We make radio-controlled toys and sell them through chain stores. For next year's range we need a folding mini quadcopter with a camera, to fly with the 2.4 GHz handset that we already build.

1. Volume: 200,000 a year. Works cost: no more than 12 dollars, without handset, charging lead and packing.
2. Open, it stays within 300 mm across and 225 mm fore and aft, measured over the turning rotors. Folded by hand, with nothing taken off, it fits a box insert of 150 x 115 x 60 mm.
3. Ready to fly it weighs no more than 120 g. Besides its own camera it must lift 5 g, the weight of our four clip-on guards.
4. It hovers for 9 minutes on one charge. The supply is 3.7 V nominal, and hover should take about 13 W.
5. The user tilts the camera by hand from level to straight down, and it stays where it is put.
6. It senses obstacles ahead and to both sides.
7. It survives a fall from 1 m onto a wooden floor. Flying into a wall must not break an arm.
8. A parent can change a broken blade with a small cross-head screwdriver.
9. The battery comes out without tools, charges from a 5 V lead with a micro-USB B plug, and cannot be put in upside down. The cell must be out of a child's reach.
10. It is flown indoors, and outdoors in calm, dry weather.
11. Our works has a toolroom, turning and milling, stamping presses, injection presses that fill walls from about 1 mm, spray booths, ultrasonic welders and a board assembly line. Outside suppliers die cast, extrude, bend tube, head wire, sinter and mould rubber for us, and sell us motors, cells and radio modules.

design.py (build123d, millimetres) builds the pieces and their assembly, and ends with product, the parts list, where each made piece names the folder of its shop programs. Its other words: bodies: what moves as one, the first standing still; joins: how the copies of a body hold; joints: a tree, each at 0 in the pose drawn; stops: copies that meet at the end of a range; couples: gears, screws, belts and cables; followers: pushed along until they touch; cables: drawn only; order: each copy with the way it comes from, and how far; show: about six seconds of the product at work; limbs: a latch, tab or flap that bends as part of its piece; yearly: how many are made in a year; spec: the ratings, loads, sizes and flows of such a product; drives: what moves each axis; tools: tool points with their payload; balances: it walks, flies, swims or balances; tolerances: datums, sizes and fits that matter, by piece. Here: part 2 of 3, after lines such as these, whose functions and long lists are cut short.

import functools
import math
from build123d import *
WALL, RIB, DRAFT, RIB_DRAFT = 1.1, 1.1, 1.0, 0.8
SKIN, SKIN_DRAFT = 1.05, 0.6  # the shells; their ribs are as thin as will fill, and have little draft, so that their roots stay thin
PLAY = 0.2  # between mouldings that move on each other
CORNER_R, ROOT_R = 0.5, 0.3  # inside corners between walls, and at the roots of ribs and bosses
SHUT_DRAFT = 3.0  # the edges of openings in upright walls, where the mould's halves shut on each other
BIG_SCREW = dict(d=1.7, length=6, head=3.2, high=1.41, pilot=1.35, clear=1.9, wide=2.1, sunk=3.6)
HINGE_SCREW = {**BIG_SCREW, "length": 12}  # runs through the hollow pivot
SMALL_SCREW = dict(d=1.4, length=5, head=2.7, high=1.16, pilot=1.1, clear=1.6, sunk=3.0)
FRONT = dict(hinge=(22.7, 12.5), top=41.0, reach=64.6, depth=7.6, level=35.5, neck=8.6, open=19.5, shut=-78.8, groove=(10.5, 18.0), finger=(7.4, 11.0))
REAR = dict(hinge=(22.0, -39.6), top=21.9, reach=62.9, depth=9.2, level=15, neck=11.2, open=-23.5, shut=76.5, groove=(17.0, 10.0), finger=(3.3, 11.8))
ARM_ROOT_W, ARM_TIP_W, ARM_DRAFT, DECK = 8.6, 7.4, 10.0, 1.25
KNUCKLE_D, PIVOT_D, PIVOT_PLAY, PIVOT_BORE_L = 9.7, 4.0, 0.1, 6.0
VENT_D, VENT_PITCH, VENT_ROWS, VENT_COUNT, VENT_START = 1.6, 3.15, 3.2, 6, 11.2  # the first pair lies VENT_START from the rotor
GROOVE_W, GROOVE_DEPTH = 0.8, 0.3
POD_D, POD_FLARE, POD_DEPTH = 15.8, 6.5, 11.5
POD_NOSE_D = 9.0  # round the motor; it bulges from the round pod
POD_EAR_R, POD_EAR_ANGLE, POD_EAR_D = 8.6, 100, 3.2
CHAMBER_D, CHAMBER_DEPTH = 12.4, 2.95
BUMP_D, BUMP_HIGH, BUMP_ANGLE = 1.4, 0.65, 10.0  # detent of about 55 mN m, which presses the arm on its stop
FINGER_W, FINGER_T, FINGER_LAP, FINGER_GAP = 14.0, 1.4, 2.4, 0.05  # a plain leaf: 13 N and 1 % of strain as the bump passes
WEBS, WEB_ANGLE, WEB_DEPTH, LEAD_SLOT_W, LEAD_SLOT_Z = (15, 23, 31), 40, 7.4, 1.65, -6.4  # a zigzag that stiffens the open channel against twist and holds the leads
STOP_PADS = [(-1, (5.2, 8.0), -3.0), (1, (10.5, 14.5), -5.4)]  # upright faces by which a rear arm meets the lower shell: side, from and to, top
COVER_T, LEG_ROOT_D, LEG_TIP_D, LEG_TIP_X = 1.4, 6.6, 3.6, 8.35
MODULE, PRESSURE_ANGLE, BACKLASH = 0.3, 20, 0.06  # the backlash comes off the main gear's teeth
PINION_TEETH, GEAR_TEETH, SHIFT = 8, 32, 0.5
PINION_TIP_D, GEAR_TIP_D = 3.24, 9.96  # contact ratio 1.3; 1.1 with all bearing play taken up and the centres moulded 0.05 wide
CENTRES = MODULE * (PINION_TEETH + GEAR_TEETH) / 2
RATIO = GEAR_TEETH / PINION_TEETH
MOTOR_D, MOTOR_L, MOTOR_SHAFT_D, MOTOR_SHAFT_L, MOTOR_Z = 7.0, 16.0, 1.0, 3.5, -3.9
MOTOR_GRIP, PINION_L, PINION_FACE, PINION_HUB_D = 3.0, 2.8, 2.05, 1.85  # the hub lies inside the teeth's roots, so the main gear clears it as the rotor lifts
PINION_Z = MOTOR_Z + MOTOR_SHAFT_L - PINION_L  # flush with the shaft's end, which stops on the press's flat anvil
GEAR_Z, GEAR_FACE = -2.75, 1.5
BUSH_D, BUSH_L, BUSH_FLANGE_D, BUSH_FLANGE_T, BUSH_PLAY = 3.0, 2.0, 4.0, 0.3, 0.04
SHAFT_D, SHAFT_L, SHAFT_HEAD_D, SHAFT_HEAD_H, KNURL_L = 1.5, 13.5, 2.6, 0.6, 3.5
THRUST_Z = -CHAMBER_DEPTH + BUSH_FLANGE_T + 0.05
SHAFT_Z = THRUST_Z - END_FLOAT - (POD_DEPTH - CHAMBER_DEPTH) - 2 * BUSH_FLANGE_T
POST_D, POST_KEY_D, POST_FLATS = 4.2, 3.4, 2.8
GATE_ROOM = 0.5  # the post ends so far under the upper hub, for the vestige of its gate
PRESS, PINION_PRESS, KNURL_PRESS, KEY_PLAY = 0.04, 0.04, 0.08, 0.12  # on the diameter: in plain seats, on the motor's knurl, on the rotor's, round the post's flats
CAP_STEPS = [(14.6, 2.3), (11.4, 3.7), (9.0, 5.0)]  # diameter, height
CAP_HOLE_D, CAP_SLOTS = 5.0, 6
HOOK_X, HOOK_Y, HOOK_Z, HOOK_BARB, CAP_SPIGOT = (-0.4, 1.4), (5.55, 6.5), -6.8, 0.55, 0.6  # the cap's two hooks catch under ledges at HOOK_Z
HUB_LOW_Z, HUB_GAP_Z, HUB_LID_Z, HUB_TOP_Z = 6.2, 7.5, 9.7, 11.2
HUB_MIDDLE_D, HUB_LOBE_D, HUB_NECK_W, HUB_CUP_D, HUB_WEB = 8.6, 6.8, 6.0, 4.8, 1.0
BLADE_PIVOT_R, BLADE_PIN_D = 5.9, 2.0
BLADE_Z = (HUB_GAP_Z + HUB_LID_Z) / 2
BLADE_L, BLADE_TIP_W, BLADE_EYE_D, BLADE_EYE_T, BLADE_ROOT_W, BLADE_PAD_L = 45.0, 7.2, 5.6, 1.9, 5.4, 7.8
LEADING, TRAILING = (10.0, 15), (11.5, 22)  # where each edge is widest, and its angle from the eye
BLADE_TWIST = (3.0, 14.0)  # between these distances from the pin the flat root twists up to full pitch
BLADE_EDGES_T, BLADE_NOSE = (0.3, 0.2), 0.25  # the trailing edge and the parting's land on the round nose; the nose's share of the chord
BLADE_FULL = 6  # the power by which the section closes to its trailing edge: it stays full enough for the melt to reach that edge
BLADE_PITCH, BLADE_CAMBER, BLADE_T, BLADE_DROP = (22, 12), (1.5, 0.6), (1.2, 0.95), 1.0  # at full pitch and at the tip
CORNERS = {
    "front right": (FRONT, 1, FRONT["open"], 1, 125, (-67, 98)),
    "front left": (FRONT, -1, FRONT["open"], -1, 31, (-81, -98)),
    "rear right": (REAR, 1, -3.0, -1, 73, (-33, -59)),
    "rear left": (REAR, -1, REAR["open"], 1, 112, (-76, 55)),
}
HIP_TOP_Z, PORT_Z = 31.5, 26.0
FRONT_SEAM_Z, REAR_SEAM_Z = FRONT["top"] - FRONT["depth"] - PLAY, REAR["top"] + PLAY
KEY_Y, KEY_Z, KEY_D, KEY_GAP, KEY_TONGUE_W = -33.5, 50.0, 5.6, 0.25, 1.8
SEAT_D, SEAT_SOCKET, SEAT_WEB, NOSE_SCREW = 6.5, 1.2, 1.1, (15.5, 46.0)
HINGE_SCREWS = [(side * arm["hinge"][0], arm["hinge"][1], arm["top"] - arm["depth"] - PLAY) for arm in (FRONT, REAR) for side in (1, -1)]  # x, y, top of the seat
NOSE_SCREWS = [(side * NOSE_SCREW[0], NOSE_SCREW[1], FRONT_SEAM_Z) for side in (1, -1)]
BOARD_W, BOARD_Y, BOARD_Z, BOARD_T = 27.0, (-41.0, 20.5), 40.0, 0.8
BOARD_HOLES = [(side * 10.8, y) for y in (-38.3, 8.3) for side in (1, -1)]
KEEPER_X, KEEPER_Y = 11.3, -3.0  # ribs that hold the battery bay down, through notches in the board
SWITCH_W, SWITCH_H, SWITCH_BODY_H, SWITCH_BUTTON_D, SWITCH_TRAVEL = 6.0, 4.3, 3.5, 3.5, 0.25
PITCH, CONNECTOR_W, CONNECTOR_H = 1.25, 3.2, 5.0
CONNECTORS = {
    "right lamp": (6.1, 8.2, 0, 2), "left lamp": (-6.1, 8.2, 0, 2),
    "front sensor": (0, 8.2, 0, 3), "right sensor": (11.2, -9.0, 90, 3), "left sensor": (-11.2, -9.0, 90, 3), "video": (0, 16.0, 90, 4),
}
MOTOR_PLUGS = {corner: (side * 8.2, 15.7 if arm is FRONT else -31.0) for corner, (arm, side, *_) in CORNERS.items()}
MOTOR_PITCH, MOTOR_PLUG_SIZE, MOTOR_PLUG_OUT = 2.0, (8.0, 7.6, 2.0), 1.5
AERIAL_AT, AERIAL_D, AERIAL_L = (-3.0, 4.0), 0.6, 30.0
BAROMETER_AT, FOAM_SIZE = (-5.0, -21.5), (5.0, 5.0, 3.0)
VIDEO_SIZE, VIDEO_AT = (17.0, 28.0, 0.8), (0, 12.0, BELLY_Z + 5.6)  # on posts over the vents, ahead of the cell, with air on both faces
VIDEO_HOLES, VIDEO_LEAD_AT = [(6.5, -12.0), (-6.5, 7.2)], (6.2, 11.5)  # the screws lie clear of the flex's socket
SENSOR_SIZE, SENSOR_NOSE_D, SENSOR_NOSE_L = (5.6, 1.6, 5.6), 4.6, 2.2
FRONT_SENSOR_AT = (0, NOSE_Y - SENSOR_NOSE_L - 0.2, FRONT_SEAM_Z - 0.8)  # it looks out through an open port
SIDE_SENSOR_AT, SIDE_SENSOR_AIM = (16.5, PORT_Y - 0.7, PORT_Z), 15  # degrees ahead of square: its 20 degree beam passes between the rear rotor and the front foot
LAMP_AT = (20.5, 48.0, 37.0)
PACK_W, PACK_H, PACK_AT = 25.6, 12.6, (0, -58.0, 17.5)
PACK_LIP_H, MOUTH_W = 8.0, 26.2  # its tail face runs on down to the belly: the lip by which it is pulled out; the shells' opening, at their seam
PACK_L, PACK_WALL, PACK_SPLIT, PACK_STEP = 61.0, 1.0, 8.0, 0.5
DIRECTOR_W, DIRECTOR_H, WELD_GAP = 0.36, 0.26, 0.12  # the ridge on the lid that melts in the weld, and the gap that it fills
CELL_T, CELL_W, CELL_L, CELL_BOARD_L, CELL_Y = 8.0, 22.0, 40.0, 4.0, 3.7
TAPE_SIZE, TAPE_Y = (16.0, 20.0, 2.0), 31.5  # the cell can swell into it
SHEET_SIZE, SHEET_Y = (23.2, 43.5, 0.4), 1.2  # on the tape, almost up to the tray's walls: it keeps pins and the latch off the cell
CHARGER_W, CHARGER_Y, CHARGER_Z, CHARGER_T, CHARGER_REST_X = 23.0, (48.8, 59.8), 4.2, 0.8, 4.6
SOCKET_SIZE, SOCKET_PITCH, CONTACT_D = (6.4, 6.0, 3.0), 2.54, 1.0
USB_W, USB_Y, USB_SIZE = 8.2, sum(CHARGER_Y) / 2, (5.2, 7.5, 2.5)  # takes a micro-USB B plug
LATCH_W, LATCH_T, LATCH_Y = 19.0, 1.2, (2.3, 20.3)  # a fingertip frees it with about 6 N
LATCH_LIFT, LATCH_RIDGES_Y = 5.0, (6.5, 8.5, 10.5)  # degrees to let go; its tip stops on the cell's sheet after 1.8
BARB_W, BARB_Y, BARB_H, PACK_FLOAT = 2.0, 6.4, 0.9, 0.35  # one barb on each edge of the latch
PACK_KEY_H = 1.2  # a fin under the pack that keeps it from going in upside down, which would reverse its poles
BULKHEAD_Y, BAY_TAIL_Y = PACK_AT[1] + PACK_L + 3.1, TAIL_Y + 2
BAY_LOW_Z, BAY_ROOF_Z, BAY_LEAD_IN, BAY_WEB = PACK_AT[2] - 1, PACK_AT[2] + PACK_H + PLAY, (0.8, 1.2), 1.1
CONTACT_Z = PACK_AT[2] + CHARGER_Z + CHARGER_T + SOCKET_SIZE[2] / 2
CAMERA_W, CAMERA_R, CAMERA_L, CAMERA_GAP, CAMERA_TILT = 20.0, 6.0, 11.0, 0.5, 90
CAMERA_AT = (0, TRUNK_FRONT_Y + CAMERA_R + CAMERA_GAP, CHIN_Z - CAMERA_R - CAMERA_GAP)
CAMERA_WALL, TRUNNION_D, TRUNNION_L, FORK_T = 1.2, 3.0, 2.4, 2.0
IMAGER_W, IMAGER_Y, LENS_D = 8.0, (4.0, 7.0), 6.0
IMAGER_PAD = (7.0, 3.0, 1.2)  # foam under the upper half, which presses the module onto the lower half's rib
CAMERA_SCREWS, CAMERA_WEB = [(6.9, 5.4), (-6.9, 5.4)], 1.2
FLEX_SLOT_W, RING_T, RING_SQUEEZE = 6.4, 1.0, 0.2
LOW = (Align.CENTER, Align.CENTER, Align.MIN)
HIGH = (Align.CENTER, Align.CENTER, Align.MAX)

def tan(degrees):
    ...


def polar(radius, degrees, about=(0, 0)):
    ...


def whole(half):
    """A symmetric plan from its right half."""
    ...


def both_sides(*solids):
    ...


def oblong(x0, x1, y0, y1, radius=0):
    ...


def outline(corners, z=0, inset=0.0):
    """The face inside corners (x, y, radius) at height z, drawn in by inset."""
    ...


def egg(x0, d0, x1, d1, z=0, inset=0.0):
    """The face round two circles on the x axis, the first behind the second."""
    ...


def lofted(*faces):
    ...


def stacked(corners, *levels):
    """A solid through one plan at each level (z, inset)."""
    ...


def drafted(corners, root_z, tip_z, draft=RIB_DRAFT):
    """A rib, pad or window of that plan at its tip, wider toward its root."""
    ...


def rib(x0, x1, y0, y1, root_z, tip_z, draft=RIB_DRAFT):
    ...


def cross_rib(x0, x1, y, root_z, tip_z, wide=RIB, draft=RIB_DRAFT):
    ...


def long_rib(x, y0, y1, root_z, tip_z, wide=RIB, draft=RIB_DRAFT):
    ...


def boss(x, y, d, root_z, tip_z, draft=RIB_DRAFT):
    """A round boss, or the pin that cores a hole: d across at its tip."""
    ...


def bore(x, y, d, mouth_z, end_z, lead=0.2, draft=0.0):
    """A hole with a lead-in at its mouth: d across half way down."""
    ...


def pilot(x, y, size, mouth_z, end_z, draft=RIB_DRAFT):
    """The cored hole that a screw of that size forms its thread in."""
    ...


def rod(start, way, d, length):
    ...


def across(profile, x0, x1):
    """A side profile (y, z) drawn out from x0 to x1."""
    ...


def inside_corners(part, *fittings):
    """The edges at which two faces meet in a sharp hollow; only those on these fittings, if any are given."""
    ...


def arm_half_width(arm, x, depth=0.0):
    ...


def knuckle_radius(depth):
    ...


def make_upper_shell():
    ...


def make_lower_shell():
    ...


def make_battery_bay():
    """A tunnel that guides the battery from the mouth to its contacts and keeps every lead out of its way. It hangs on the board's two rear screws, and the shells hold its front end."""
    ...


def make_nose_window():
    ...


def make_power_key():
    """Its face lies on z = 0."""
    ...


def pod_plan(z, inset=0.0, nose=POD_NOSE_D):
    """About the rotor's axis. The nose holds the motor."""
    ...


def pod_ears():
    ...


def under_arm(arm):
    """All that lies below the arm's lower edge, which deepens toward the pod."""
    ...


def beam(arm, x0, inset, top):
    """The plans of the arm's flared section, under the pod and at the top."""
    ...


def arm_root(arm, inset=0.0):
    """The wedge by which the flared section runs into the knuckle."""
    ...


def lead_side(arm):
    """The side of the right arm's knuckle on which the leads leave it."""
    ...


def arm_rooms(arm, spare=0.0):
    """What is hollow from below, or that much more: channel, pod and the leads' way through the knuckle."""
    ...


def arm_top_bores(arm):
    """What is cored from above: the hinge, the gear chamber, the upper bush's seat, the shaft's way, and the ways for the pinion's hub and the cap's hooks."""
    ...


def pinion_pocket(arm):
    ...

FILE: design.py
@functools.cache
def right_arm(name):
    arm = FRONT if name == "front" else REAR
    x, floor, bevel = arm["reach"], -CHAMBER_DEPTH - WALL / 2, 0.4
    (low, high), (channel, pod, lead_way) = beam(arm, 0, 0, -bevel), arm_rooms(arm)
    with BuildPart() as part:
        add(lofted(low, high, beam(arm, 0, bevel, 0)[1]))
        add(arm_root(arm), mode=Mode.INTERSECT)
        add(boss(0, 0, KNUCKLE_D, -POD_DEPTH - 1, 0))
        add(lofted(pod_plan(-POD_DEPTH - 1), pod_plan(MOTOR_Z + WALL), pod_plan(-bevel, nose=5.6), pod_plan(0, bevel, 5.6)).moved(Location((x, 0))))
        add([boss(x + u, v, POD_EAR_D - 1, -POD_DEPTH - 1, -1.2, 3.3) for u, v in pod_ears()])
        for way, ends, top in STOP_PADS if arm is REAR else []:
            face = [(u, way * (arm_half_width(arm, u, arm["depth"]) + 0.04 - (arm["depth"] + top) * tan(RIB_DRAFT)), 0) for u in ends]
            add(drafted([*face, *((u, way * 3.6, 0) for u in ends[::-1])], -POD_DEPTH - 1, top))
        # Bearing tube, motor socket, ledges for the cap's hooks, webs and the two detent bumps
        add(pod, mode=Mode.SUBTRACT)
        add(boss(x, 0, BUSH_D + 2, floor, -POD_DEPTH - 1, DRAFT))
        add(boss(x + CENTRES, 0, MOTOR_D + 1.65, floor - 0.2, -POD_DEPTH - 1, DRAFT))
        fillet(inside_corners(part.part, pod), ROOT_R)
        add([rib(x + HOOK_X[0] - 0.1, x + HOOK_X[1] + 0.1, *sorted((way * HOOK_Y[1], way * POD_D / 2)), MOTOR_Z + 0.3, HOOK_Z) for way in (1, -1)])
        add(channel, mode=Mode.SUBTRACT)
        notch = rib(0, x, -LEAD_SLOT_W / 2, LEAD_SLOT_W / 2, -WEB_DEPTH - 1, LEAD_SLOT_Z) + rod((0, 0, LEAD_SLOT_Z), (1, 0, 0), LEAD_SLOT_W - 0.01, x)
        for k, u in enumerate(WEBS):
            web = long_rib(0, -9, 9, 0, -WEB_DEPTH).moved(Location((u, 0, 0), (0, 0, WEB_ANGLE * (-1) ** k)))
            add((web - notch) & lofted(*beam(arm, 0, WALL / 2, -DECK / 2)))
        corners = inside_corners(part.part, channel).filter_by_position(Axis.Z, LEAD_SLOT_Z + 1, 0)
        fillet(corners.filter_by(lambda edge: (edge @ 0.5).X < x - POD_D / 2 or (edge @ 0.5).Z > -DECK - 0.01), CORNER_R)
        add(lead_way, mode=Mode.SUBTRACT)
        for angle in (arm["open"] + lead_side(arm) * -BUMP_ANGLE, arm["shut"] + lead_side(arm) * BUMP_ANGLE):
            depth = arm["finger"][0]
            add(boss(*polar(knuckle_radius(depth) + BUMP_HIGH - BUMP_D / 2, 180 - angle), BUMP_D - 0.06, -POD_DEPTH, FINGER_LAP - depth))
        add(under_arm(arm), mode=Mode.SUBTRACT)
        add([*arm_top_bores(arm), pinion_pocket(arm)], mode=Mode.SUBTRACT)
        fillet(inside_corners(part.part).filter_by_position(Axis.Z, -CHAMBER_DEPTH - 0.01, -CHAMBER_DEPTH + 0.01).filter_by(GeomType.CIRCLE), ROOT_R)
        # The motor's seat grips over its straight part; what leads to it has draft, and four crush ribs
        add([bore(x, 0, BUSH_D - PRESS, -POD_DEPTH, BUSH_L + 0.2 - POD_DEPTH, 0.15), bore(x + CENTRES, 0, MOTOR_D - PRESS, MOTOR_Z - MOTOR_GRIP, MOTOR_Z, 0.1)], mode=Mode.SUBTRACT)
        add(boss(x + CENTRES, 0, MOTOR_D + 0.05, -POD_DEPTH - 0.1, MOTOR_Z - MOTOR_GRIP + 0.05), mode=Mode.SUBTRACT)
        add([boss(*polar(MOTOR_D / 2 + 0.4, 45 + 90 * k, (x + CENTRES, 0)), 0.81, MOTOR_Z - MOTOR_GRIP + 0.1, 0.3 - POD_DEPTH, 0.55) for k in range(4)])
        add([pilot(x + u, v, SMALL_SCREW, -POD_DEPTH, SMALL_SCREW["length"] - POD_DEPTH) for u, v in pod_ears()], mode=Mode.SUBTRACT)
        with BuildSketch(Plane.XY):
            with Locations((x - VENT_START - VENT_PITCH * (VENT_COUNT - 1) / 2, 0)):
                with GridLocations(VENT_PITCH, VENT_ROWS, VENT_COUNT, 2):
                    Circle(VENT_D / 2)
        extrude(amount=-DECK - 0.1, mode=Mode.SUBTRACT)
        with BuildSketch(Plane.XY):
            (ahead, behind), half = arm["groove"], ARM_ROOT_W / 2 + 0.4
            Polygon((ahead - GROOVE_W / 2, half), (behind - GROOVE_W / 2, -half), (behind + GROOVE_W / 2, -half), (ahead + GROOVE_W / 2, half), align=None)
        extrude(amount=-GROOVE_DEPTH, mode=Mode.SUBTRACT)
    return part.part


def left_arm(name):
    with BuildPart() as part:
        add(right_arm(name))
        mirror(about=Plane.XZ, mode=Mode.REPLACE)
    return part.part


def make_front_right_arm():
    return right_arm("front")


def make_front_left_arm():
    return left_arm("front")


def make_rear_right_arm():
    return right_arm("rear")


def make_rear_left_arm():
    return left_arm("rear")


def cover_cup(inset):
    """The cup round the motor's lower half, or the room in it."""
    top, bottom = -POD_DEPTH - COVER_T / 2, -REAR["top"] + inset
    rise = [egg(0.4, 10.4, CENTRES, POD_NOSE_D + 0.4, -POD_DEPTH + 1, inset)] if inset else []
    return lofted(*rise, egg(0.4, 10.2, CENTRES, POD_NOSE_D + 0.36, top, inset), egg(2.2, 7.6, CENTRES, POD_NOSE_D + 0.05, bottom, inset))


def cover_leg(inset):
    """The front foot, or the room in it."""
    root, tip = Vector(CENTRES + 1.1, 0, 0.5 - REAR["top"]), Vector(LEG_TIP_X, 0, LEG_TIP_D / 2 - FRONT["top"])
    long, r, top = (root - tip).length, LEG_TIP_D / 2 - inset, LEG_ROOT_D / 2 - inset
    with BuildSketch(Plane.XZ) as half:
        with BuildLine():
            RadiusArc((0, -r), (r, 0), -r)
            Polyline((r, 0), (top, long), *[(top + 0.07, long + 1)] * bool(inset), (0, long + bool(inset)), (0, -r))
        make_face()
    return Solid.revolve(half.sketch.face(), 360, Axis.Z).moved(Location(Plane(tip, x_dir=(0, 1, 0), z_dir=root - tip)))


def cover_vents():
    """Three slots in the cup, through which the downwash cools the motor."""
    return [rib(*plan, -REAR["top"] - 1, -POD_DEPTH - COVER_T, SHUT_DRAFT) for plan in ((-6, -0.6, -0.7, 0.7), (0.9, 2.2, 2.5, 6), (0.9, 2.2, -6, -2.5))]


def pod_cover(leg):
    """About the rotor's axis, with heights from the arm's top. Its inside is."""
    low = -POD_DEPTH - COVER_T
    with BuildPart() as cover:
        add(lofted(pod_plan(-POD_DEPTH), pod_plan(low, 0.2, POD_NOSE_D + 0.34)))
        add([boss(x, y, POD_EAR_D + 0.2, -POD_DEPTH, low) for x, y in pod_ears()])
        add([cover_cup(0), *[cover_leg(0)] * leg])
        add([cover_cup(0.95), *[cover_leg(0.95)] * leg, *cover_vents()], mode=Mode.SUBTRACT)
        add([rib(CENTRES - 0.5, CENTRES + 0.5, *sorted((way * 2.7, way * 4.0)), -REAR["top"] + 0.5, MOTOR_Z - MOTOR_L - 0.03) for way in (1, -1)])
        # Two ribs steady the motor's rear end against the push of the gears
        add([boss(*polar(MOTOR_D / 2 + 0.7, way * 128, (CENTRES, 0)), 1.3, -REAR["top"] + 0.5, MOTOR_Z - MOTOR_L + 2.5) for way in (1, -1)])
        add([boss(x, y, SMALL_SCREW["clear"], -POD_DEPTH + 1, low - 0.01, 0) for x, y in pod_ears()], mode=Mode.SUBTRACT)
    return cover.part


def make_front_pod_cover():
    return pod_cover(leg=True)


def make_rear_pod_cover():
    return pod_cover(leg=False)


def cap_inside():
    """The cap's inner face (r, z), from the hole down to the spigot."""
    (_, z0), (d1, z1), (d2, z2) = CAP_STEPS
    return [(CAP_HOLE_D / 2, z2 - 1.2), (d2 / 2 - WALL, z2 - 1.2), (d2 / 2 - WALL + 0.05, z1 - WALL), (d1 / 2 - WALL - 0.05, z1 - WALL), (d1 / 2 - WALL, z0 - WALL), (CHAMBER_D / 2 - 1.1, z0 - WALL), (CHAMBER_D / 2 - 1.05, -CAP_SPIGOT)]


def pinion_room():
    """A gap in the cap's spigot for the pinion's hub."""
    r = PINION_HUB_D / 2 + 0.3
    return rib(CENTRES - r, CHAMBER_D / 2 + 0.2, -r, r, -1, 0)


def make_gear_cap():
    seat, outside, z = (CHAMBER_D - PLAY) / 2, [], 0
    for d, top in CAP_STEPS:
        outside += [(d / 2, z), (d / 2 - 0.05, top - 0.4), (d / 2 - 0.45, top)]
        z = top
    with BuildPart() as cap:
        with BuildSketch(Plane.XZ):
            Polygon(*cap_inside(), (seat - 0.15, -CAP_SPIGOT), (seat, 0.15 - CAP_SPIGOT), (seat, 0), *outside, (CAP_HOLE_D / 2, z), align=None)
        revolve(axis=Axis.Z)
        with BuildSketch(Plane.XY.offset(z)):
            with PolarLocations(CAP_STEPS[2][0] / 2 - 0.6, CAP_SLOTS):
                Rectangle(1.8, 2.0)
        extrude(amount=-0.3, mode=Mode.SUBTRACT)
        add(pinion_room(), mode=Mode.SUBTRACT)
        (x0, x1), (inner, outer), catch = HOOK_X, HOOK_Y, HOOK_Z - 0.1
        barb = [(outer - 0.2, catch), (outer + HOOK_BARB, catch), (outer + HOOK_BARB, catch - 0.4), (outer - 0.2, catch - 2)]
        hook = rib(x0, x1, inner, outer, 0.3, catch - 2) + across(barb, x0 + 0.1, x1 - 0.1)
        add([hook, hook.mirror(Plane.XZ)])
    return cap.part


# ======== Rotor drive

def teeth(count, shift, tip_d, mate_tip_d, backlash=0.0):
    """The face of an involute gear with a tooth on +x. Its roots clear its mate's tips by a quarter of the module."""
    pitch, alpha = MODULE * count / 2, math.radians(PRESSURE_ANGLE)
    base, root, tip = pitch * math.cos(alpha), CENTRES - mate_tip_d / 2 - MODULE / 4, tip_d / 2
    thick = MODULE * (math.pi / 2 + 2 * shift * math.tan(alpha)) - backlash

    def half_angle(r):
        roll = math.acos(base / max(r, base))
        return math.degrees(thick / 2 / pitch + math.tan(alpha) - alpha - math.tan(roll) + roll)

    radii, edges = [base + (tip - base) * f for f in (0, 0.15, 0.5, 1)], []
    for k in range(count):
        at = 360 * k / count
        up, down = ([polar(r, at + way * half_angle(r)) for r in radii] for way in (-1, 1))
        foot, heel, following = (polar(root, angle) for angle in (at - half_angle(base), at + half_angle(base), at + 360 / count - half_angle(base)))
        edges += [Edge.make_line(foot, up[0]), Edge.make_spline([Vector(p) for p in up]), Edge.make_line(up[-1], down[-1]),
                  Edge.make_spline([Vector(p) for p in down[::-1]]), Edge.make_line(down[0], heel), Edge.make_line(heel, following)]
    return Face(Wire(edges))


def make_pinion():
    with BuildPart() as pinion:
        extrude(teeth(PINION_TEETH, SHIFT, PINION_TIP_D, GEAR_TIP_D), amount=PINION_FACE, dir=(0, 0, 1))
        add(boss(0, 0, PINION_HUB_D, PINION_FACE, PINION_L, 0))
        add(bore(0, 0, MOTOR_SHAFT_D - PINION_PRESS, 0, PINION_L + 1, 0.1), mode=Mode.SUBTRACT)
    return pinion.part


def post_key(z, play=0.0):
    """The two flats by which the gear's post turns the hub."""
    with BuildSketch(Plane.XY.offset(z)) as key:
        Circle((POST_KEY_D + play) / 2)
        Rectangle(POST_FLATS + play, POST_D, mode=Mode.INTERSECT)
    return key.sketch


def make_main_gear():
    """Heights from the arm's top."""
    top = HUB_GAP_Z - GATE_ROOM
    with BuildPart() as gear:
        extrude(teeth(GEAR_TEETH, -SHIFT, GEAR_TIP_D, PINION_TIP_D, BACKLASH).moved(Location((0, 0, GEAR_Z))), amount=GEAR_FACE, dir=(0, 0, 1))
        add(boss(0, 0, POST_D, GEAR_Z + 1, HUB_LOW_Z))
        add(boss(0, 0, BUSH_FLANGE_D + 0.4, GEAR_Z - 1, THRUST_Z), mode=Mode.SUBTRACT)
        extrude(post_key(HUB_LOW_Z), amount=top - HUB_LOW_Z)
        add([bore(0, 0, SHAFT_D - KNURL_PRESS, THRUST_Z, SHAFT_Z + SHAFT_L), pilot(0, 0, SMALL_SCREW, top, HUB_GAP_Z + HUB_WEB - SMALL_SCREW["length"] - 0.7)], mode=Mode.SUBTRACT)
        with BuildSketch(Plane.XY.offset(GEAR_Z)):
            with PolarLocations(3.0, 5):
                Circle(0.55)
        extrude(amount=GEAR_FACE, mode=Mode.SUBTRACT)
    return gear.part


def shaft_profile():
    """(r, z) from the head's face round to the tip; the head bears on z = 0."""
    r, head = SHAFT_D / 2, SHAFT_HEAD_D / 2
    return [(0, -SHAFT_HEAD_H), (head - 0.2, -SHAFT_HEAD_H), (head, -SHAFT_HEAD_H + 0.2), (head, 0), (r, 0), (r, SHAFT_L - 0.3), (r - 0.15, SHAFT_L), (0, SHAFT_L)]


def make_rotor_shaft():
    """The knurl under the main gear is drawn smooth, at its crests."""
    with BuildPart() as shaft:
        with BuildSketch(Plane.XZ):
            Polygon(*shaft_profile(), align=None)
        revolve(axis=Axis.Z)
    return shaft.part


def make_bush():
    with BuildPart() as bush:
        Cylinder(BUSH_D / 2, BUSH_L, align=HIGH)
        chamfer(bush.edges().sort_by(Axis.Z)[0], 0.15)
        Cylinder(BUSH_FLANGE_D / 2, BUSH_FLANGE_T, align=LOW)
        Cylinder((SHAFT_D + BUSH_PLAY) / 2, 3 * BUSH_L, mode=Mode.SUBTRACT)
    return bush.part


def make_motor_can():
    """Its front face lies on z = 0."""
    with BuildPart() as can:
        Cylinder(MOTOR_D / 2, MOTOR_L, align=HIGH)
        fillet(can.edges().group_by(Axis.Z)[-1], 0.4)
        Cylinder(1.25, 0.5, align=LOW)
        with Locations((0, 0, -MOTOR_L)):
            Cylinder(MOTOR_D / 2 - 0.5, 0.8, mode=Mode.SUBTRACT)
        with Locations((0, 0, 0.5)):
            Hole(MOTOR_SHAFT_D / 2 + 0.01, MOTOR_L - 1.5)
    return can.part


def make_motor_shaft():
    """The straight knurl that keys the pinion is drawn smooth, at its crests."""
    with BuildPart() as shaft:
        with Locations((0, 0, MOTOR_SHAFT_L)):
            Cylinder(MOTOR_SHAFT_D / 2, MOTOR_SHAFT_L + MOTOR_L - 3, align=HIGH)
        chamfer(shaft.edges().group_by(Axis.Z)[-1], 0.1)
    return shaft.part


# ======== Rotors

def hub_plan(z):
    with BuildSketch(Plane.XY.offset(z)) as plan:
        Circle(HUB_MIDDLE_D / 2)
        Rectangle(2 * BLADE_PIVOT_R, HUB_NECK_W)
        with PolarLocations(BLADE_PIVOT_R, 2):
            Circle(HUB_LOBE_D / 2)
        fillet(plan.vertices().filter_by(lambda v: 2 < abs(v.X) < BLADE_PIVOT_R), 0.8)
    return plan.sketch


def make_upper_hub():
    """Heights from the arm's top."""
    with BuildPart() as hub:
        extrude(hub_plan(HUB_LID_Z), amount=HUB_TOP_Z - HUB_LID_Z)
        fillet(hub.faces().sort_by(Axis.Z)[-1].edges(), 0.4)
        add(boss(0, 0, HUB_CUP_D, HUB_LID_Z, HUB_GAP_Z, 0))
        add([boss(way * BLADE_PIVOT_R, 0, BLADE_PIN_D, HUB_LID_Z, HUB_LOW_Z + 0.1, 0) for way in (1, -1)])
        chamfer(hub.edges().group_by(Axis.Z)[0], 0.2)
        with Locations((0, 0, HUB_TOP_Z)):
            CounterBoreHole(SMALL_SCREW["clear"] / 2, SMALL_SCREW["sunk"] / 2, HUB_TOP_Z - HUB_GAP_Z - HUB_WEB)
    return hub.part


def make_lower_hub():
    """Heights from the arm's top."""
    with BuildPart() as hub:
        extrude(hub_plan(HUB_LOW_Z), amount=HUB_GAP_Z - HUB_LOW_Z)
        fillet(hub.faces().sort_by(Axis.Z)[0].edges(), 0.4)
        # Each hole holds the foot of a pin against its blade's pull
        add([bore(way * BLADE_PIVOT_R, 0, BLADE_PIN_D - PRESS, HUB_GAP_Z, HUB_LOW_Z - 1, 0.15) for way in (1, -1)], mode=Mode.SUBTRACT)
        extrude(post_key(HUB_LOW_Z, KEY_PLAY), amount=HUB_GAP_Z - HUB_LOW_Z, mode=Mode.SUBTRACT)
    return hub.part


def blade_plan():
    """The leading edge lies toward +y. The plan runs on past the root and the tip."""
    def edge(widest, angle, way):
        x, y = polar(BLADE_ROOT_W / 2, 90 + angle)
        half = y + (widest - x) * tan(angle)
        return (-1, way * (y - (1 + x) * tan(angle)), 0), (widest, way * half, 12), (BLADE_L + 5, way * (BLADE_TIP_W / 2 + (BLADE_TIP_W / 2 - half) * 5 / (BLADE_L - widest)), 0)

    return outline([*edge(*TRAILING, -1), *edge(*LEADING, 1)[::-1]])


def eased(x, start, full):
    share = min(max((x - start) / (full - start), 0), 1)
    return share * share * (3 - 2 * share)


def blade_rise(x, y):
    """The height of the blade's twisted, cambered mean surface."""
    grown, out = eased(x, *BLADE_TWIST), (x - BLADE_TWIST[1]) / (BLADE_L - BLADE_TWIST[1])
    pitch, camber = (root + (tip - root) * max(out, 0) for root, tip in (BLADE_PITCH, BLADE_CAMBER))
    half, middle = 8.2 - 3.2 * out, -1.0 + out
    return y * tan(grown * pitch) + grown * (camber * (0.3 - ((y - middle) / half) ** 2) - BLADE_DROP * x / BLADE_L)


def blade_section(x):
    """An aerofoil with a round nose and a thin trailing edge. It grows out of the flat root."""
    chord = (Edge.make_line((x, -20), (x, 20)) & blade_plan()).bounding_box()
    thick = BLADE_T[0] + (BLADE_T[1] - BLADE_T[0]) * max(x - BLADE_TWIST[1], 0) / (BLADE_L - BLADE_TWIST[1])
    (tail, land), foil = BLADE_EDGES_T, eased(x, BLADE_TWIST[0], LEADING[0])
    stations = [((1 - BLADE_NOSE) * share, tail + (thick - tail) * (1 - (1 - share) ** BLADE_FULL)) for share in (0, 0.06, 0.14, 0.26, 0.45, 0.7)]
    stations += [(1 - BLADE_NOSE + BLADE_NOSE * math.sin(math.radians(a)), land + (thick - land) * math.cos(math.radians(a))) for a in (0, 25, 45, 65, 90)]
    spots = [(chord.min.Y + share * chord.size.Y, thick + foil * (t - thick)) for share, t in stations]
    upper, lower = ([Vector(x, y, blade_rise(x, y) + face * t / 2) for y, t in spots] for face in (1, -1))
    steps = [share + 0.1 * share**8 for share, _ in stations]
    return Wire([Edge.make_spline(upper, parameters=steps), Edge.make_line(upper[-1], lower[-1]), Edge.make_spline(lower, parameters=steps), Edge.make_line(lower[0], upper[0])])


@functools.cache
def make_blade_a():
    """For the rotors that turn anticlockwise. Its pin's middle is the origin."""
    half = BLADE_TIP_W / 2 + 0.25
    tip = [(0.3, -12, 0), (BLADE_L - 12, -12, 0), (BLADE_L - 0.4, -half, 2.0), (BLADE_L + 0.2, half, 2.6), (BLADE_L - 12, 12, 0), (0.3, 12, 0)]
    with BuildPart() as blade:
        add(Solid.make_loft([blade_section(x) for x in range(0, int(BLADE_L) + 2, 2)]))
        extrude(outline(tip, -8), amount=16, dir=(0, 0, 1), mode=Mode.INTERSECT)
        with BuildSketch():
            with Locations(((BLADE_PAD_L - BLADE_EYE_D / 2) / 2, 0)):
                SlotOverall(BLADE_PAD_L + BLADE_EYE_D / 2, BLADE_EYE_D - 0.02)
        extrude(amount=BLADE_EYE_T / 2, both=True)
        with BuildSketch(Plane.XY.offset(BLADE_EYE_T / 2 - 0.5)):
            add(outline([(3.2, -1.9, 0), (BLADE_PAD_L - 0.8, -1.9, 1.8), (BLADE_PAD_L - 0.8, 1.9, 1.8), (3.2, 1.9, 0)]))
        extrude(amount=2, mode=Mode.SUBTRACT)
        Cylinder((BLADE_PIN_D + PLAY) / 2, 2 * BLADE_EYE_T, mode=Mode.SUBTRACT)
    return blade.part


def make_blade_b():
    """For the rotors that turn clockwise."""
    with BuildPart() as blade:
        add(make_blade_a())
        mirror(about=Plane.XZ, mode=Mode.REPLACE)
    return blade.part


def blade_swing(edge):
    """Degrees from straight out until that edge meets the hub's cup."""
    return 90 - edge[1] + math.degrees(math.acos((BLADE_ROOT_W + HUB_CUP_D) / 2 / BLADE_PIVOT_R))


# ======== Camera

def camera_body(way, inset=0.0):
    """The upper (1) or lower (-1) half of the housing, or the room in it."""
    r, plan = CAMERA_R - inset, oblong(-CAMERA_W / 2, CAMERA_W / 2, -CAMERA_R - 4, CAMERA_L, 2.5)
    with BuildPart() as body:
        with BuildSketch(Plane.YZ):
            Circle(r)
            Rectangle(CAMERA_L + 1, 2 * r, align=(Align.MIN, Align.CENTER))
        extrude(amount=CAMERA_W, both=True)
        add(stacked(plan, (-way * inset, inset - inset * tan(DRAFT)), (way * 7, inset + 7 * tan(DRAFT))), mode=Mode.INTERSECT)
    return body.part


def camera_wells(spare=0.0):
    return [boss(x, y, SMALL_SCREW["sunk"] + 2 * spare, -CAMERA_R - 1, spare - CAMERA_WEB) for x, y in CAMERA_SCREWS]


def camera_bores():
    """For the trunnions, for the friction rings, which they squeeze, and for the lens."""
    rings = both_sides(rod((CAMERA_W / 2 - RING_T - 0.1, 0, 0), (1, 0, 0), TRUNNION_D + 2 * RING_T * (1 - RING_SQUEEZE), 3))
    return [rod((-CAMERA_W, 0, 0), (1, 0, 0), TRUNNION_D + PLAY, 2 * CAMERA_W), *rings, rod((0, IMAGER_Y[1] + 1.5, 0), (0, 1, 0), LENS_D + 0.1, 6)]


def flex_slot():
    return rib(-FLEX_SLOT_W / 2, FLEX_SLOT_W / 2, -CAMERA_R - 1, 1.0, CAMERA_R + 1, 1.0, SHUT_DRAFT)


def camera_half(way):
    wall, stop = way * (CAMERA_R - WALL / 2), CAMERA_GAP - 0.02 + (way < 0) * (PORT_Z - CAMERA_AT[2] + 8) * tan(DRAFT)
    with BuildPart() as half:
        add(camera_body(way))
        add(camera_body(way, CAMERA_WALL), mode=Mode.SUBTRACT)
        with BuildSketch(Plane.XZ.offset(-CAMERA_L + 0.5)):
            Circle(LENS_D / 2 + 1.2)
            Rectangle(CAMERA_W, CAMERA_W, align=(Align.CENTER, Align.MIN if way > 0 else Align.MAX), mode=Mode.INTERSECT)
        extrude(amount=-1.5)
        add(both_sides(rib(CAMERA_W / 2 - TRUNNION_L + 0.3, CAMERA_W / 2 - 0.5, -2.9, 3.6, way * (CAMERA_R - 1.15), 0)))
        add([boss(x, y, 4.4 if way > 0 else SMALL_SCREW["sunk"] + 2 * WALL, wall, 0) for x, y in CAMERA_SCREWS])
        add([cross_rib(-3.5, 3.5, y, wall, way * 3.2) for y in (IMAGER_Y[0] - 0.6, IMAGER_Y[1] + 0.6)])
        if way < 0:
            add(long_rib(0, IMAGER_Y[0] - 0.3, IMAGER_Y[1] + 0.3, wall, -IMAGER_W / 2 - 0.02))
        add(rib(-2, 2, 8, 9.2, wall, way * (CAMERA_R + stop)))
        for hole in camera_bores():
            add(hole, mode=Mode.SUBTRACT)
        if way > 0:
            add([flex_slot(), *(pilot(x, y, SMALL_SCREW, 0, 4.6) for x, y in CAMERA_SCREWS)], mode=Mode.SUBTRACT)
        else:
            add([*camera_wells(), *(boss(x, y, SMALL_SCREW["clear"], 1, -2, 0) for x, y in CAMERA_SCREWS)], mode=Mode.SUBTRACT)
    return half.part


def make_camera_top():
    return camera_half(1)


def make_camera_bottom():
    return camera_half(-1)


def make_friction_ring():
    with BuildPart() as ring:
        Torus((TRUNNION_D + RING_T) / 2, RING_T / 2)
    return ring.part


def make_camera_module():
    with BuildPart() as module:
        with Locations((0, sum(IMAGER_Y) / 2, 0)):
            Box(IMAGER_W, IMAGER_Y[1] - IMAGER_Y[0], IMAGER_W)
        add(rod((0, IMAGER_Y[1], 0), (0, 1, 0), LENS_D, CAMERA_L + 0.6 - IMAGER_Y[1]))
        with Locations(Plane.XZ.offset(-CAMERA_L - 0.6)):
            Cone(2.4, 0.8, 0.6, align=LOW, mode=Mode.SUBTRACT)
    return module.part


def make_camera_pad():
    """At its free thickness."""
    with BuildPart() as pad:
        Box(*IMAGER_PAD, align=LOW)
    return pad.part


# ======== Battery

def pack_body(way, inset=0.0):
    """The lid (1) or the tray (-1) as a solid, or the room in it."""
    end = PACK_H * (way > 0) - way * inset
    lean = inset + abs(end - PACK_SPLIT) * tan(RIB_DRAFT)
    if not inset:
        return stacked(oblong(-PACK_W / 2, PACK_W / 2, 0, PACK_L, 1.2), (PACK_SPLIT, 0), (end - way * 0.4, lean), (end, lean + 0.4))
    room = stacked(oblong(-PACK_W / 2, PACK_W / 2, 0, PACK_L, 1.2 + CORNER_R), (PACK_SPLIT - way * inset, inset), (end, lean))
    return room.fillet(CORNER_R, room.faces().sort_by(Axis.Z, reverse=way > 0)[0].edges())


def pack_notches():
    """For the charging socket and the contacts."""
    z, half = CHARGER_Z + CHARGER_T, SOCKET_SIZE[0] / 2 + 0.1
    return [rib(PACK_W / 2 - 1.5, PACK_W / 2 + 1, USB_Y - USB_W / 2, USB_Y + USB_W / 2, PACK_SPLIT + 1, z - 0.5, SHUT_DRAFT),
            rib(-half, half, PACK_L - 1.5, PACK_L + 1, PACK_SPLIT + 1, z - 0.1, SHUT_DRAFT)]


def pack_step(inset):
    """The step by which the lid is located in the tray and welded to it."""
    return stacked(oblong(-PACK_W / 2, PACK_W / 2, 0, PACK_L, 1.2), (PACK_SPLIT + 0.1, inset), (PACK_SPLIT - PACK_STEP, inset + 0.03))

def make_battery_tray():
    (tip, root), half = LATCH_Y, LATCH_W / 2

    def lip(z):  # its sides follow the shells' opening
        x, lean = MOUTH_W / 2 - 0.3 - (REAR_SEAM_Z - PACK_AT[2] - z) * tan(SHUT_DRAFT), (z + PACK_LIP_H) * tan(SKIN_DRAFT)
        return outline([(-x, 0.25 - lean, 0.8), (x, 0.25 - lean, 0.8), (x, 1.2 + lean, 0), (-x, 1.2 + lean, 0)], z)

    with BuildPart() as tray:
        add(pack_body(-1))
        add([pack_body(-1, PACK_WALL), pack_step(PACK_STEP), *pack_notches()], mode=Mode.SUBTRACT)
        add(lofted(lip(0.6), lip(-PACK_LIP_H)))
        # The latch is a tongue of the floor, with two barbs and ridges for the fingertip
        add(rib(-half - 0.2, half + 0.2, tip - 0.2, root + 0.5, 0.5, LATCH_T))
        with BuildSketch(Plane.XY):
            add(outline([(-half - WALL, tip - 0.9, 0), (half + WALL, tip - 0.9, 0), (half + WALL, root, 0.5), (half, root, 0.5), (half, tip, 0), (-half, tip, 0), (-half, root, 0.5), (-half - WALL, root, 0.5)]))
        extrude(amount=LATCH_T, mode=Mode.SUBTRACT)
        add(both_sides(across([(BARB_Y, 0.3), (BARB_Y, -BARB_H), (BARB_Y + 0.4, -BARB_H), (BARB_Y + 2.6, 0), (BARB_Y + 2.6, 0.3)], half - BARB_W, half)))
        add([rib(-6, 6, y - 0.35, y + 0.35, 0.3, -0.7, 10) for y in LATCH_RIDGES_Y])
        add(long_rib(0, PACK_L - 8, PACK_L - 1, 0.3, -PACK_KEY_H))
        rests = both_sides(long_rib(CHARGER_REST_X, CHARGER_Y[0] - 0.5, PACK_L - 0.5, 0.5, CHARGER_Z) + cross_rib(CHARGER_REST_X - 1, CHARGER_REST_X + 1, CHARGER_Y[0] - 0.7, 0.5, CHARGER_Z + CHARGER_T))
        add(rests)
        fillet(inside_corners(tray.part, *rests).filter_by_position(Axis.Z, 0, CHARGER_Z - 0.5), ROOT_R)
    return tray.part


def make_battery_lid():
    """As welded."""
    top = PACK_H - 0.5
    with BuildPart() as lid:
        add(pack_step(PACK_STEP + 0.05))
        add(pack_notches(), mode=Mode.SUBTRACT)
        add(pack_body(1))
        add(pack_body(1, PACK_WALL), mode=Mode.SUBTRACT)
        add(cross_rib(-6, 6, LATCH_Y[0] + 0.6, top, PACK_WALL + TAPE_SIZE[2] + SHEET_SIZE[2] + 0.05, SKIN))  # backs the sheet on which the latch stops
        add([boss(x, CHARGER_Y[0] + 1.2, 1.4, top, CHARGER_Z + CHARGER_T + 0.03) for x in (-CHARGER_REST_X, CHARGER_REST_X)])
        fillet(inside_corners(lid.part).filter_by_position(Axis.Z, PACK_SPLIT + 1, PACK_H), ROOT_R)
    return lid.part


def moulded_battery_lid():
    """Before the weld: its step is short by the gap that the energy director under it fills as it melts."""
    plan, middle, foot = oblong(-PACK_W / 2, PACK_W / 2, 0, PACK_L, 1.2), (PACK_STEP + 0.05 + PACK_WALL) / 2, PACK_SPLIT - PACK_STEP + WELD_GAP
    outer, inner = (stacked(plan, (foot + 0.02, middle + way * DIRECTOR_W / 2), (foot - DIRECTOR_H, middle + way * 0.03)) for way in (-1, 1))
    with BuildPart() as lid:
        add(make_battery_lid())
        add(stacked(plan, (foot, 0), (foot - 1, 0)) - stacked(plan, (foot, PACK_WALL + 0.3), (foot - 1, PACK_WALL + 0.3)), mode=Mode.SUBTRACT)
        add(outer - [inner, *pack_notches()])
    return lid.part


def make_cell():
    with BuildPart() as cell:
        Box(CELL_W, CELL_L, CELL_T, align=(Align.CENTER, Align.MIN, Align.MAX))
        fillet(cell.edges().filter_by(Axis.Y), 0.3 * CELL_T)
        fillet(cell.faces().sort_by(Axis.Y)[0].edges(), 0.9)
        with Locations((0, CELL_L + CELL_BOARD_L / 2, -CELL_T / 2)):
            Box(CELL_W - 1.5, CELL_BOARD_L, 3.6)  # protection board, taped into the seal
        fillet(cell.faces().sort_by(Axis.Y)[-1].edges(), 0.5)
    return cell.part


def make_cell_tape():
    with BuildPart() as tape:
        Box(*TAPE_SIZE, align=LOW)
    return tape.part


def make_cell_sheet():
    wide, long, thick = SHEET_SIZE
    with BuildPart() as sheet:
        extrude(outline(oblong(-wide / 2, wide / 2, 0, long, 0.7)), amount=thick)
    return sheet.part


def make_charging_board():
    with BuildPart() as board:
        extrude(outline(oblong(-CHARGER_W / 2, CHARGER_W / 2, *CHARGER_Y, 0.6)), amount=CHARGER_T)
    return board.part


def make_battery_socket():
    """It stands on z = 0, with its mouth on y = 0."""
    with BuildPart() as socket:
        Box(*SOCKET_SIZE, align=(Align.CENTER, Align.MAX, Align.MIN))
        add([rod((way * SOCKET_PITCH / 2, 0, SOCKET_SIZE[2] / 2), (0, -1, 0), CONTACT_D + 0.04, 4.5) for way in (1, -1)], mode=Mode.SUBTRACT)
        chamfer(socket.edges().filter_by(GeomType.CIRCLE).group_by(Axis.Y)[-1], 0.5)
    return socket.part


def make_charging_socket():
    """It stands on z = 0, with its mouth on x = 0."""
    deep, wide, high = USB_SIZE
    with BuildPart() as socket:
        Box(deep, wide, high, align=(Align.MAX, Align.CENTER, Align.MIN))
        with Locations((0, 0, high / 2)):
            Box(2 * (deep - 1), wide - 0.6, high - 0.6, mode=Mode.SUBTRACT)
        with Locations((0.9 - deep, 0, high / 2)):
            Box(deep - 1.6, 3.8, 0.6, align=(Align.MIN, Align.CENTER, Align.CENTER))
    return socket.part


def make_battery_plug():
    """Its origin lies in the bulkhead, between its two flanges."""
    with BuildPart() as plug:
        Box(8.4, 5.6, 4)
        with Locations((0, -1.2, 0), (0, 1.2, 0)):
            Box(10.6, 1.1, 4)
        add([rod((way * SOCKET_PITCH / 2, 0, 0), (0, -1, 0), CONTACT_D, 7) for way in (1, -1)])
        chamfer(plug.edges().group_by(Axis.Y)[0], 0.25)
    return plug.part


# ======== Electrics

def board_plan():
    half, (rear, front) = BOARD_W / 2, BOARD_Y
    return whole([(half, rear, 1.5), (half, KEEPER_Y - 1.2, 0), (KEEPER_X - 0.5, KEEPER_Y - 1.2, 0.6), (KEEPER_X - 0.5, KEEPER_Y + 1.2, 0.6), (half, KEEPER_Y + 1.2, 0), (half, front, 1.5)])


def make_flight_board():
    with BuildPart() as board:
        with BuildSketch():
            add(outline(board_plan()))
            with Locations(*BOARD_HOLES):
                Circle(SMALL_SCREW["clear"] / 2, mode=Mode.SUBTRACT)
        extrude(amount=BOARD_T)
    return board.part


def make_switch_body():
    side = SWITCH_W / 2
    with BuildPart() as body:
        Box(SWITCH_W, SWITCH_W, SWITCH_BODY_H, align=LOW)
        with Locations((0, 0, SWITCH_BODY_H)):
            Cylinder(SWITCH_BUTTON_D / 2 + 0.1, 2.1, mode=Mode.SUBTRACT)
        with GridLocations(SWITCH_W + 1.3, 4.5, 2, 2):
            Box(side - 1.3, 0.7, 0.3, align=LOW)
    return body.part


def make_switch_button():
    with BuildPart() as button:
        with Locations((0, 0, SWITCH_H)):
            Cylinder(SWITCH_BUTTON_D / 2, SWITCH_H - SWITCH_BODY_H + 0.8, align=HIGH)
        chamfer(button.faces().sort_by(Axis.Z)[-1].edges(), 0.15)
    return button.part


def connector(ways):
    """A keyed 1.25 mm header, hanging from z = 0. The plug in it pulls out, but is drawn as one with it."""
    long = (ways - 1) * PITCH + 3
    with BuildPart() as pair:
        Box(long, CONNECTOR_W, CONNECTOR_H - 0.8, align=HIGH)
        Box(long - 1, CONNECTOR_W - 1, CONNECTOR_H, align=HIGH)
        with Locations((0, CONNECTOR_W / 2, -CONNECTOR_H / 2)):
            Box(long - 2.2, 0.8, 2.4, mode=Mode.SUBTRACT)
    return pair.part


def make_motor_connector():
    """A keyed, latching 2 mm side-entry header, hanging from z = 0 with its mouth toward +y. The plug in it is drawn as one with it."""
    wide, long, high = MOTOR_PLUG_SIZE
    with BuildPart() as pair:
        Box(wide, long, high, align=HIGH)
        with Locations((0, long / 2, -high / 2)):
            Box(wide - 1.6, 2 * MOTOR_PLUG_OUT, high - 0.4)
        with Locations((MOTOR_PITCH / 2, long / 2 - 1, -high)):
            Box(0.8, 2, 0.6, mode=Mode.SUBTRACT)
    return pair.part


def make_two_way_connector():
    return connector(2)


def make_three_way_connector():
    return connector(3)


def make_four_way_connector():
    return connector(4)


def make_aerial():
    with BuildPart() as aerial:
        with BuildLine(Plane.YZ):
            FilletPolyline((0, 0), (0, 4), (AERIAL_L - 4, 1), radius=1)
        with BuildSketch():
            Circle(AERIAL_D / 2)
        sweep()
    return aerial.part


def make_barometer_foam():
    with BuildPart() as foam:
        Box(*FOAM_SIZE, align=LOW)
        Box(3.0, 3.0, 1.2, align=LOW, mode=Mode.SUBTRACT)
    return foam.part


def make_video_module():
    wide, long, thick = VIDEO_SIZE
    with BuildPart() as module:
        Box(wide, long, thick, align=LOW)
        with Locations((0, -2, thick)):
            Box(wide - 4, 14, 1.8, align=LOW)  # shield can
        with Locations((0, long / 2 - 2.5, thick)):
            Box(9, 4, 1.2, align=LOW)  # socket of the camera's flex
        with Locations((*VIDEO_LEAD_AT, thick)):
            Box(2, 4, 1.2, align=LOW)  # terminal of its own lead
        with Locations(*VIDEO_HOLES):
            Cylinder(SMALL_SCREW["clear"] / 2, 2 * thick, mode=Mode.SUBTRACT)
    return module.part


def make_obstacle_sensor():
    """It looks along +y from y = 0. Emitter and receiver each lie in a bore of their own in its black hood."""
    eyes = [(way * 1.1, 0.2, 0) for way in (1, -1)]
    with BuildPart() as sensor:
        Box(*SENSOR_SIZE, align=(Align.CENTER, Align.MAX, Align.CENTER))
        add(rod((0, 0, 0), (0, 1, 0), SENSOR_NOSE_D, SENSOR_NOSE_L))
        add([rod(eye, (0, 1, 0), 1.7, SENSOR_NOSE_L) for eye in eyes], mode=Mode.SUBTRACT)
        with Locations(*eyes):
            Sphere(0.75)
    return sensor.part


def make_lamp():
    with BuildPart() as lamp:
        Cylinder(1.5, 5.16, align=LOW)
        fillet(lamp.edges().sort_by(Axis.Z)[-1], 1.4)
        Cylinder(1.9, 1, align=LOW)
        with Locations((-1.25, 0), (1.25, 0)):
            Box(0.5, 0.5, 4, align=HIGH)
    return lamp.part


def screw(size):
    """A thread-forming pan head screw with a cross recess."""
    r, head, high, length = size["d"] / 2, size["head"] / 2, size["high"], size["length"]
    with BuildPart() as part:
        with BuildSketch(Plane.XZ):
            Polygon((0, -length), (0.15, -length), (r, 1.6 * r - length), (r, 0), (head, 0), (head, 0.55 * high), (0.7 * head, high), (0, high), align=None)
        revolve(axis=Axis.Z)
        with BuildSketch(Plane.XY.offset(high)):
            Rectangle(1.1 * head, 0.3 * head)
            Rectangle(0.3 * head, 1.1 * head)
        extrude(amount=-0.5 * high, mode=Mode.SUBTRACT)
    return part.part


def make_shell_screw():
    return screw(BIG_SCREW)


def make_hinge_screw():
    return screw(HINGE_SCREW)


def make_small_screw():
    return screw(SMALL_SCREW)


# ======== Places

FLIP = Rot(180, 0, 0)


def bearing(corner):
    """The way the arm points, from +x."""
    _, side, angle, *_ = CORNERS[corner]
    return angle if side > 0 else 180 - angle


def arm_place(corner):
    arm, side, *_ = CORNERS[corner]
    return Location((side * arm["hinge"][0], arm["hinge"][1], arm["top"]), (0, 0, bearing(corner)))


def pod_place(corner):
    return arm_place(corner) * Pos(CORNERS[corner][0]["reach"], 0, 0)


def rotor_place(corner):
    return pod_place(corner) * Rot(0, 0, CORNERS[corner][4] - bearing(corner))


def motor_place(corner, z=MOTOR_Z):
    """Turned so that the pinion meshes."""
    return pod_place(corner) * Pos(CENTRES, 0, z) * Rot(0, 0, 180 + 180 / PINION_TEETH - RATIO * (CORNERS[corner][4] - bearing(corner)))


def blade_place(corner, k):
    return rotor_place(corner) * Rot(0, 0, 180 * k) * Pos(BLADE_PIVOT_R, 0, BLADE_Z) * Rot(0, 0, CORNERS[corner][5][k])


def connector_place(name):
    x, y, turn, _ = CONNECTORS[name]
    return Location((x, y, BOARD_Z), (0, 0, turn))


def under_seat(x, y, seat):
    return Pos(x, y, seat - SEAT_SOCKET - SEAT_WEB) * FLIP


PACK, CAMERA, ON_BOARD = Pos(*PACK_AT), Pos(*CAMERA_AT), Pos(0, 0, BOARD_Z + BOARD_T)
CELL = PACK * Pos(0, CELL_Y, PACK_WALL + TAPE_SIZE[2] + SHEET_SIZE[2] + CELL_T)
SENSORS = {"front sensor": Pos(*FRONT_SENSOR_AT),
           **{name: Location((side * SIDE_SENSOR_AT[0], *SIDE_SENSOR_AT[1:]), (0, 0, side * (SIDE_SENSOR_AIM - 90))) for name, side in (("right sensor", 1), ("left sensor", -1))}}
LAMPS = {name: Location((side * LAMP_AT[0], *LAMP_AT[1:]), (-90, 0, 0)) for name, side in (("right lamp", 1), ("left lamp", -1))}

if __name__ == "__main__":
    front_cover, rear_cover, cap, bush, can, motor_shaft = make_front_pod_cover(), make_rear_pod_cover(), make_gear_cap(), make_bush(), make_motor_can(), make_motor_shaft()
    pinion, gear, shaft, lower_hub, upper_hub = make_pinion(), make_main_gear(), make_rotor_shaft(), make_lower_hub(), make_upper_hub()
    blade_a, blade_b, shell_screw, small_screw = make_blade_a(), make_blade_b(), make_shell_screw(), make_small_screw()
    sensor, lamp, two_way, three_way = make_obstacle_sensor(), make_lamp(), make_two_way_connector(), make_three_way_connector()
    friction_ring, hinge_screw, motor_connector = make_friction_ring(), make_hinge_screw(), make_motor_connector()
    assembly = Compound(children=[
        Location() * make_upper_shell(),  # Upper shell-1
        Location() * make_lower_shell(),  # Lower shell-1
        Location() * make_nose_window(),  # Nose window-1
        Pos(0, KEY_Y, KEY_Z) * make_power_key(),  # Power key-1
        Location() * make_battery_bay(),  # Battery bay-1
        *[under_seat(*seat) * hinge_screw for seat in HINGE_SCREWS],  # Hinge screw
        *[under_seat(*seat) * shell_screw for seat in NOSE_SCREWS],  # Shell screw
        arm_place("front right") * make_front_right_arm(),  # Front right arm-1
        arm_place("front left") * make_front_left_arm(),  # Front left arm-1
        arm_place("rear right") * make_rear_right_arm(),  # Rear right arm-1
        arm_place("rear left") * make_rear_left_arm(),  # Rear left arm-1
        *[pod_place(c) * front_cover for c in CORNERS if CORNERS[c][0] is FRONT],  # Front pod cover
        *[pod_place(c) * rear_cover for c in CORNERS if CORNERS[c][0] is REAR],  # Rear pod cover
        *[pod_place(c) * Pos(x, y, -POD_DEPTH - COVER_T) * FLIP * small_screw for c in CORNERS for x, y in pod_ears()],  # Pod screw
        *[pod_place(c) * cap for c in CORNERS],  # Gear cap
        *[pod_place(c) * seat * bush for c in CORNERS for seat in (Pos(0, 0, -CHAMBER_DEPTH), Pos(0, 0, -POD_DEPTH) * FLIP)],  # Bush
        *[pod_place(c) * Pos(CENTRES, 0, MOTOR_Z) * can for c in CORNERS if CORNERS[c][3] > 0],  # Motor can A
        *[pod_place(c) * Pos(CENTRES, 0, MOTOR_Z) * can for c in CORNERS if CORNERS[c][3] < 0],  # Motor can B
        *[motor_place(c) * motor_shaft for c in CORNERS if CORNERS[c][3] > 0],  # Motor shaft A
        *[motor_place(c) * motor_shaft for c in CORNERS if CORNERS[c][3] < 0],  # Motor shaft B
        *[motor_place(c, PINION_Z) * pinion for c in CORNERS],  # Pinion
        *[rotor_place(c) * gear for c in CORNERS],  # Main gear
        *[rotor_place(c) * Pos(0, 0, SHAFT_Z) * shaft for c in CORNERS],  # Rotor shaft
        *[rotor_place(c) * lower_hub for c in CORNERS],  # Lower hub
        *[rotor_place(c) * upper_hub for c in CORNERS],  # Upper hub
        *[rotor_place(c) * Pos(0, 0, HUB_GAP_Z + HUB_WEB) * small_screw for c in CORNERS],  # Hub screw
        *[blade_place(c, k) * blade_a for c in CORNERS if CORNERS[c][3] > 0 for k in (0, 1)],  # Blade A
        *[blade_place(c, k) * blade_b for c in CORNERS if CORNERS[c][3] < 0 for k in (0, 1)],  # Blade B
        Pos(0, 0, BOARD_Z) * make_flight_board(),  # Flight board-1
        *[Pos(x, y, BOARD_Z - BAY_WEB * (y < 0)) * FLIP * small_screw for x, y in BOARD_HOLES],  # Board screw
        ON_BOARD * Pos(0, KEY_Y) * make_switch_body(),  # Switch body-1
        ON_BOARD * Pos(0, KEY_Y) * make_switch_button(),  # Switch button-1
        ON_BOARD * Pos(*BAROMETER_AT) * make_barometer_foam(),  # Barometer foam-1
        ON_BOARD * Pos(*AERIAL_AT) * make_aerial(),  # Aerial-1
        *[Pos(x, y, BOARD_Z) * motor_connector for x, y in MOTOR_PLUGS.values()],  # Motor connector
        *[connector_place(name) * two_way for name in LAMPS],  # Two way connector
        *[connector_place(name) * three_way for name in SENSORS],  # Three way connector
        connector_place("video") * make_four_way_connector(),  # Four way connector-1
        *[place * sensor for place in SENSORS.values()],  # Obstacle sensor
        *[place * lamp for place in LAMPS.values()],  # Lamp
        Pos(*VIDEO_AT) * make_video_module(),  # Video module-1
        *[Pos(*VIDEO_AT) * Pos(x, y, VIDEO_SIZE[2]) * small_screw for x, y in VIDEO_HOLES],  # Video screw
        Pos(0, BULKHEAD_Y, CONTACT_Z) * make_battery_plug(),  # Battery plug-1
        *[CAMERA * Pos(side * (CAMERA_W - RING_T) / 2, 0, 0) * Rot(0, 90, 0) * friction_ring for side in (1, -1)],  # Friction ring
        CAMERA * make_camera_top(),  # Camera top-1
        CAMERA * make_camera_bottom(),  # Camera bottom-1
        CAMERA * make_camera_module(),  # Camera module-1
        CAMERA * Pos(0, sum(IMAGER_Y) / 2, IMAGER_W / 2) * make_camera_pad(),  # Camera pad-1
        *[CAMERA * Pos(x, y, -CAMERA_WEB) * FLIP * small_screw for x, y in CAMERA_SCREWS],  # Camera screw
        PACK * make_battery_tray(),  # Battery tray-1
        PACK * make_battery_lid(),  # Battery lid-1
        CELL * make_cell(),  # Cell-1
        PACK * Pos(0, TAPE_Y, PACK_WALL) * make_cell_tape(),  # Cell tape-1
        PACK * Pos(0, SHEET_Y, PACK_WALL + TAPE_SIZE[2]) * make_cell_sheet(),  # Cell sheet-1
        PACK * Pos(0, 0, CHARGER_Z) * make_charging_board(),  # Charging board-1
        PACK * Pos(0, PACK_L - 0.1, CHARGER_Z + CHARGER_T) * make_battery_socket(),  # Battery socket-1
        PACK * Pos(PACK_W / 2 - 0.5, USB_Y, CHARGER_Z + CHARGER_T) * make_charging_socket(),  # Charging socket-1
    ])


# ======== The product

def copies(piece, *numbers):
    return [f"{piece}-{n}" for n in numbers]


def spot(place, x=0.0, y=0.0, z=0.0):
    return [round(v, 3) for v in (place * Pos(x, y, z)).position]


def names(corner):
    """The copies that make up one corner."""
    n, (arm, _, _, spin, *_) = list(CORNERS).index(corner) + 1, CORNERS[corner]
    first, hand = 1 if arm is FRONT else 3, "A" if spin > 0 else "B"
    return dict(
        arm=f"{corner.capitalize()} arm-1", cover=f"{corner.split()[0].capitalize()} pod cover-{(n - 1) % 2 + 1}", screws=copies("Pod screw", 2 * n - 1, 2 * n),
        bushes=copies("Bush", 2 * n - 1, 2 * n), blades=copies(f"Blade {hand}", first, first + 1),
        **{piece: f"{piece} {hand}-{1 if arm is FRONT else 2}" for piece in ("Motor can", "Motor shaft")},
        **{piece: f"{piece}-{n}" for piece in ("Gear cap", "Pinion", "Main gear", "Rotor shaft", "Lower hub", "Upper hub", "Hub screw")})


def arm_angle(corner, state):
    arm, side, angle, *_ = CORNERS[corner]
    return side * (arm[state] - angle)


def blades_at(corner, swings):
    return {f"{corner} blade {k + 1}": swing - drawn for k, (swing, drawn) in enumerate(zip(swings, CORNERS[corner][5]))}


def stowed(corner, turns=0, tucked=False):
    """Rotor and blades as they lie for folding, side by side toward the hinge; a rear pair is tucked in line along the flank afterwards."""
    arm, side, _, spin, hub, _ = CORNERS[corner]
    offset, swings = (90 - 8 * side, (90, -90)) if arm is FRONT else (0, (10 * side, 9 * side)) if tucked else (-44 * side, (-104 * side, 80 * side))
    return {f"{corner} rotor": (bearing(corner) + offset - hub + 180) % 360 - 180 + 360 * spin * turns, **blades_at(corner, swings)}
